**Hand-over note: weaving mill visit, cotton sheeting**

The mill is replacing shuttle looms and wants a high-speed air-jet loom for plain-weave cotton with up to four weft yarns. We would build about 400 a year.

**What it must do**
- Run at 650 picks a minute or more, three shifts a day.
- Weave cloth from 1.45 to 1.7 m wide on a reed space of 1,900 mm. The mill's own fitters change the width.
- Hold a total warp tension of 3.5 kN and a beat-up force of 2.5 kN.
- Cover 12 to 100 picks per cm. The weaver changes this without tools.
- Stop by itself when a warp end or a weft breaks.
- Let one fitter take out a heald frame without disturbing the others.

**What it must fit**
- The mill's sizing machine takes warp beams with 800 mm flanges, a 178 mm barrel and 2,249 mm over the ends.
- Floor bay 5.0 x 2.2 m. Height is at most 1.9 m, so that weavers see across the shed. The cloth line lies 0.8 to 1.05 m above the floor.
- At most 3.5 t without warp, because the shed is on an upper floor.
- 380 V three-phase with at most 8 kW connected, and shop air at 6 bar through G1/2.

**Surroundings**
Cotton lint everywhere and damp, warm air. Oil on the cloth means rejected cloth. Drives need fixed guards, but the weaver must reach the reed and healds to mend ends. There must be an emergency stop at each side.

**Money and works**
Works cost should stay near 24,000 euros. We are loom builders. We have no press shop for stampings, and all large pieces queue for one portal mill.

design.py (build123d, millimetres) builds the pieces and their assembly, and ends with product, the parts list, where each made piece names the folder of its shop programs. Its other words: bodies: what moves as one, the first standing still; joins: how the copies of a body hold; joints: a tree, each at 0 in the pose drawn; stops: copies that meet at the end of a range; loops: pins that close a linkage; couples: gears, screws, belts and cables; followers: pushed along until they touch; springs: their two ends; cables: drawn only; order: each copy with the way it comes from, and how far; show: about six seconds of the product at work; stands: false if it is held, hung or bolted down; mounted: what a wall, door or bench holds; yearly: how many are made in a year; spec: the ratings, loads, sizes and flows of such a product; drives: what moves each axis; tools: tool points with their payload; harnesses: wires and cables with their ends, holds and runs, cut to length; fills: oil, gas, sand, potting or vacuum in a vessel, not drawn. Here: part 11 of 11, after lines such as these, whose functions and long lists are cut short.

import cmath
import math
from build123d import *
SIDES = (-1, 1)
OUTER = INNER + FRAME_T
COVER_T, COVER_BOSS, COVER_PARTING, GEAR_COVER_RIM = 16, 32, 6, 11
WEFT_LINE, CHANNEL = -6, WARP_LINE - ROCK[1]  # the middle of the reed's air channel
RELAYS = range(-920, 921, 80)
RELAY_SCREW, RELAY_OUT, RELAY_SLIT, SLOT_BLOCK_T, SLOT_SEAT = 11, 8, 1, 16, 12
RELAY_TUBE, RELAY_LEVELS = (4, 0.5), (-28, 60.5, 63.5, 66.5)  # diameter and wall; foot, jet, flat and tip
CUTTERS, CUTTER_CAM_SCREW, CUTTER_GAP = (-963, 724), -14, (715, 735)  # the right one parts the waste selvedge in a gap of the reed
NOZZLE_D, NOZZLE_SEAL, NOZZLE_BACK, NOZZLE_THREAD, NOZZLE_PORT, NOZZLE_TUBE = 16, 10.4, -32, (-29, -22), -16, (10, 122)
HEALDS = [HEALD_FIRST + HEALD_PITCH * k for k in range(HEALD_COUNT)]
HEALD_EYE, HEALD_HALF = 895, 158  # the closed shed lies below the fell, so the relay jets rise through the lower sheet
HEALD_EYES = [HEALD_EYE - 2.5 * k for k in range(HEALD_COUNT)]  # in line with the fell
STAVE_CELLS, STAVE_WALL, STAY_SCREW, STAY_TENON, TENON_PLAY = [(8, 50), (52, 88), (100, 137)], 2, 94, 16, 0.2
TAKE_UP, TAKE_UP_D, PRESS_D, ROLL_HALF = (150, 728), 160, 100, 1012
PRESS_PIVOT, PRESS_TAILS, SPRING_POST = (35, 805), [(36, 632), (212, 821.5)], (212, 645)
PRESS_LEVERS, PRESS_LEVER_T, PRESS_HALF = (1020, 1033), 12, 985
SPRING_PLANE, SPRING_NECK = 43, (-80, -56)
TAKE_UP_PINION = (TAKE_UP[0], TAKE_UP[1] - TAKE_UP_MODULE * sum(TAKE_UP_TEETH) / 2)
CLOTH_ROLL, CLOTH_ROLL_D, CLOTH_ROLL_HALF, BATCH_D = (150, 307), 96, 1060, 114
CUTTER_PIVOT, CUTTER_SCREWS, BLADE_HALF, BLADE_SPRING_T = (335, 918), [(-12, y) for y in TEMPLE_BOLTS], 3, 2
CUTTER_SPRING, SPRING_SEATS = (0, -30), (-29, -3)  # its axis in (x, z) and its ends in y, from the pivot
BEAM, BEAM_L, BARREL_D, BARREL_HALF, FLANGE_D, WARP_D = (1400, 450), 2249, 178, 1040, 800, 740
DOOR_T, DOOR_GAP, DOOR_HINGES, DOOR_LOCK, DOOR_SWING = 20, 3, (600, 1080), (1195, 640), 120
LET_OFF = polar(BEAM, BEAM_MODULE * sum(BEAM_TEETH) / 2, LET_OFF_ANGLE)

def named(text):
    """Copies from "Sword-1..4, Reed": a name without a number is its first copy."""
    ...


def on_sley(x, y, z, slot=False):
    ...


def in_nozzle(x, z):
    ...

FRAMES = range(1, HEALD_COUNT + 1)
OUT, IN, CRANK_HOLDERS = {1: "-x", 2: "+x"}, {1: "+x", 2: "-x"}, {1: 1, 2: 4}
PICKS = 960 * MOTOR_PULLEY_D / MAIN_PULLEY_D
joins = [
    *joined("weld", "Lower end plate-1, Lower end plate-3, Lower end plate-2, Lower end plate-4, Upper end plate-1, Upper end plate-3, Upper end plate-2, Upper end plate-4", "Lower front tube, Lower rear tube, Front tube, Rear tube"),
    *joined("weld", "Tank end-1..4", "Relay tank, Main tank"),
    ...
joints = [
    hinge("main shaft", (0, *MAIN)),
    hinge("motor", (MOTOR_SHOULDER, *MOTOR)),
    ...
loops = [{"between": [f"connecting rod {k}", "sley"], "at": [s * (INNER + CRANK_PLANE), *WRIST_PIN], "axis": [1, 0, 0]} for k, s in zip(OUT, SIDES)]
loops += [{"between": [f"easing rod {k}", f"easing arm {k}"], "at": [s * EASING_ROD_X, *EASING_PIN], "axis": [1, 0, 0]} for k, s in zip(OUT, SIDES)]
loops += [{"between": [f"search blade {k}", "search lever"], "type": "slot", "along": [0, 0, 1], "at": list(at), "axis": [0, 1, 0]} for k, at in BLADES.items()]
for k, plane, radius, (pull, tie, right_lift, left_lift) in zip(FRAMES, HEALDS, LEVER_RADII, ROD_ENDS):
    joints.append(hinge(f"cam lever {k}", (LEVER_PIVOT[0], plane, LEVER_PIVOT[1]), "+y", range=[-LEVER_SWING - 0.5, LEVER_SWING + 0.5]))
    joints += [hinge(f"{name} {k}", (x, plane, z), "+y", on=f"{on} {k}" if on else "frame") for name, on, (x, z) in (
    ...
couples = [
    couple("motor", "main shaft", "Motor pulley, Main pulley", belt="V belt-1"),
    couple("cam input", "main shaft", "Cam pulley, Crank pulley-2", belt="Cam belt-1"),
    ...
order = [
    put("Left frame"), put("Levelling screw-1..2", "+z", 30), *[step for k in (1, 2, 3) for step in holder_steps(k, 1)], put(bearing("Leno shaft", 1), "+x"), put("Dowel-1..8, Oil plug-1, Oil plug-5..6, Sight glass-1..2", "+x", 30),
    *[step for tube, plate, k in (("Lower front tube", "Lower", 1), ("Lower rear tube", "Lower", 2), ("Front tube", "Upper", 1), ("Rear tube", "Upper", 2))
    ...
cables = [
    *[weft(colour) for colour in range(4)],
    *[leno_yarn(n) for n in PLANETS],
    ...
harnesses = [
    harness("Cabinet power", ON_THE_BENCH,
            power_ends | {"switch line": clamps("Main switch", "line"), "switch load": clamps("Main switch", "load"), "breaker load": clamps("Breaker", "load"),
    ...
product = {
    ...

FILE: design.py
    "joins": joins,
    "joints": joints,
    "loops": loops,
    "couples": couples,
    "followers": [
        *[{"joint": f"cam lever {k}", "between": named(f"Cam roller-{2 * k}, Cam-{k}"), "toward": 1} for k in FRAMES],
        *[{"joint": f"cutter {k}", "between": named(f"Cutter blade-{k}, Cutter cam-{k}"), "toward": 1} for k in OUT],
        *[{"joint": f"press lever {k}", "between": named(f"Press covering-{k}, Take up covering"), "toward": -s} for k, s in zip(OUT, SIDES)],
    ],
    "stops": [*[{"joint": "search lever", "at": at, "between": named("Search hub, Search stop pin")} for at in (-21, 1)],
              *[{"joint": f"cutter {k}", "at": 0, "between": named(f"Cutter blade-{k}, Cutter body-{k}")} for k in OUT],
              {"joint": "door", "at": DOOR_SWING, "between": named("Hinge door half-1, Hinge pin half-1")}],
    "springs": [
        *[{"copy": f"Press spring-{2 * k + n - 2}", "from": ["frame", [s * (x + PRESS_LEVER_T + SPRING_PLANE), *SPRING_POST]], "to": [f"press lever {k}", [s * (x + PRESS_LEVER_T + SPRING_PLANE), *tail]]}
          for k, x, tail in zip(OUT, PRESS_LEVERS, PRESS_TAILS) for n, s in zip(OUT, SIDES)],
        *[{"copy": f"Cutter spring-{k}", **{end: [body, [x + CUTTER_SPRING[0], CUTTER_PIVOT[0] + y, CUTTER_PIVOT[1] + CUTTER_SPRING[1]]] for end, body, y in zip(("from", "to"), ("frame", f"cutter {k}"), SPRING_SEATS)}}
          for k, x in zip(OUT, CUTTERS)],
    ],
    "drives": [
        {"joint": "main shaft", "by": named("Motor, Motor shaft"), "rated": 36, "peak": 75, "speed": 6 * PICKS, "brake": True},  # 29.8 N m x 224 / 180, less belt loss
        {"joint": "take-up roll", "by": named("Take up servo, Take up servo shaft"), "rated": 530, "peak": 800, "speed": 45, "brake": False},  # the worm box's 137 N m x 4 x 0.97
        {"joint": "warp beam", "by": named("Let off servo, Let off servo shaft"), "rated": 1650, "peak": 3300, "speed": 21, "brake": False},  # 4.8 N m x 80 x 7 x 0.62
        *[{"joint": f"feeder {k}", "by": named(f"Feeder body-{k}, Feeder rotor-{k}"), "rated": 0.35, "peak": 1, "speed": 24000, "brake": False} for k in range(1, 5)],
    ],
    "tools": [
        {"on": "Reed-1", "at": on_sley(0, 0, CHANNEL), "payload_kg": 0},
        {"on": "Cloth roll-1", "at": [0, *CLOTH_ROLL], "payload_kg": 250},
        {"on": "Beam barrel-1", "at": [0, *BEAM], "payload_kg": 150},  # a full-width beam's yarn, beyond what is drawn
    ],
    "cables": cables,
    "harnesses": harnesses,
    "order": order,
    "show": [{"move": {"main shaft": 720, "take-up roll": -40, "warp beam": 9, "guide roll": 59, "tension roll": 59, **{f"feeder {k}": 1440 for k in range(1, 5)}}, "seconds": 6, "steady": True}],
    "fills": [{"in": copy, "of": "mineral oil", "litres": litres} for copy, litres in (("Left frame-1", 2.6), ("Right frame-1", 1.2), ("Cam box-1", 2.1))],  # ISO VG 150, to the sight glasses
    "stands": False,
    "mounted": named("Left frame, Right frame, Cam base"),
    # The mass is an estimate for a loom of this width, without warp and oil.
    "spec": {"size": [4415, 1920, 1660], "grams": 3000000, "volts": 380, "watts": 7000,
             "loads": [{"on": "Reed-1", "newtons": 3000, "way": [0, 1, 0], "at": on_sley(0, 0, CHANNEL)},  # beat-up
                       *[{"on": f"Stave-{2 * k - 1}", "newtons": 750, "way": [0, 0, -1], "at": [0, y, z + HEALD_HALF + STAY_SCREW]} for k, y, z in zip(FRAMES, HEALDS, HEALD_EYES)],  # the open shed
                       {"on": "Take up roll-1", "newtons": 4000, "way": [0, 0, 1], "at": [0, *TAKE_UP]},  # the cloth's pull
                       {"in": "Relay tank-1", "bar": 7}, {"in": "Main tank-1", "bar": 7}],
             "flows": [{"of": "air", "bar": 4, "in": in_nozzle(NOZZLE_PORT, 16), "out": in_nozzle(NOZZLE_TUBE[1] - 2, 0)},
                       {"of": "air", "bar": 5, "in": on_sley(RELAYS[0], -RELAY_OUT, -26, slot=True), "out": on_sley(RELAYS[0] + 2.5, 0.4 - RELAY_OUT, RELAY_LEVELS[1] + 0.4, slot=True), "bore": 1.5}],
             "mates": [["Motor bracket-1", "IEC 132S base"], ["Motor pulley-1", "keyed hub 38"], ["Main pulley-1", "keyed hub 50"], ["Bearing holder-1", "housing seat 6210"],
                       ["Gear cover-1", "worm box 063 drive", [-OUTER - COVER_T, *TAKE_UP_PINION], [-1, 0, 0]], ["Left frame-1", "worm box 090 drive", [-OUTER, *LET_OFF], [-1, 0, 0]]]},
}
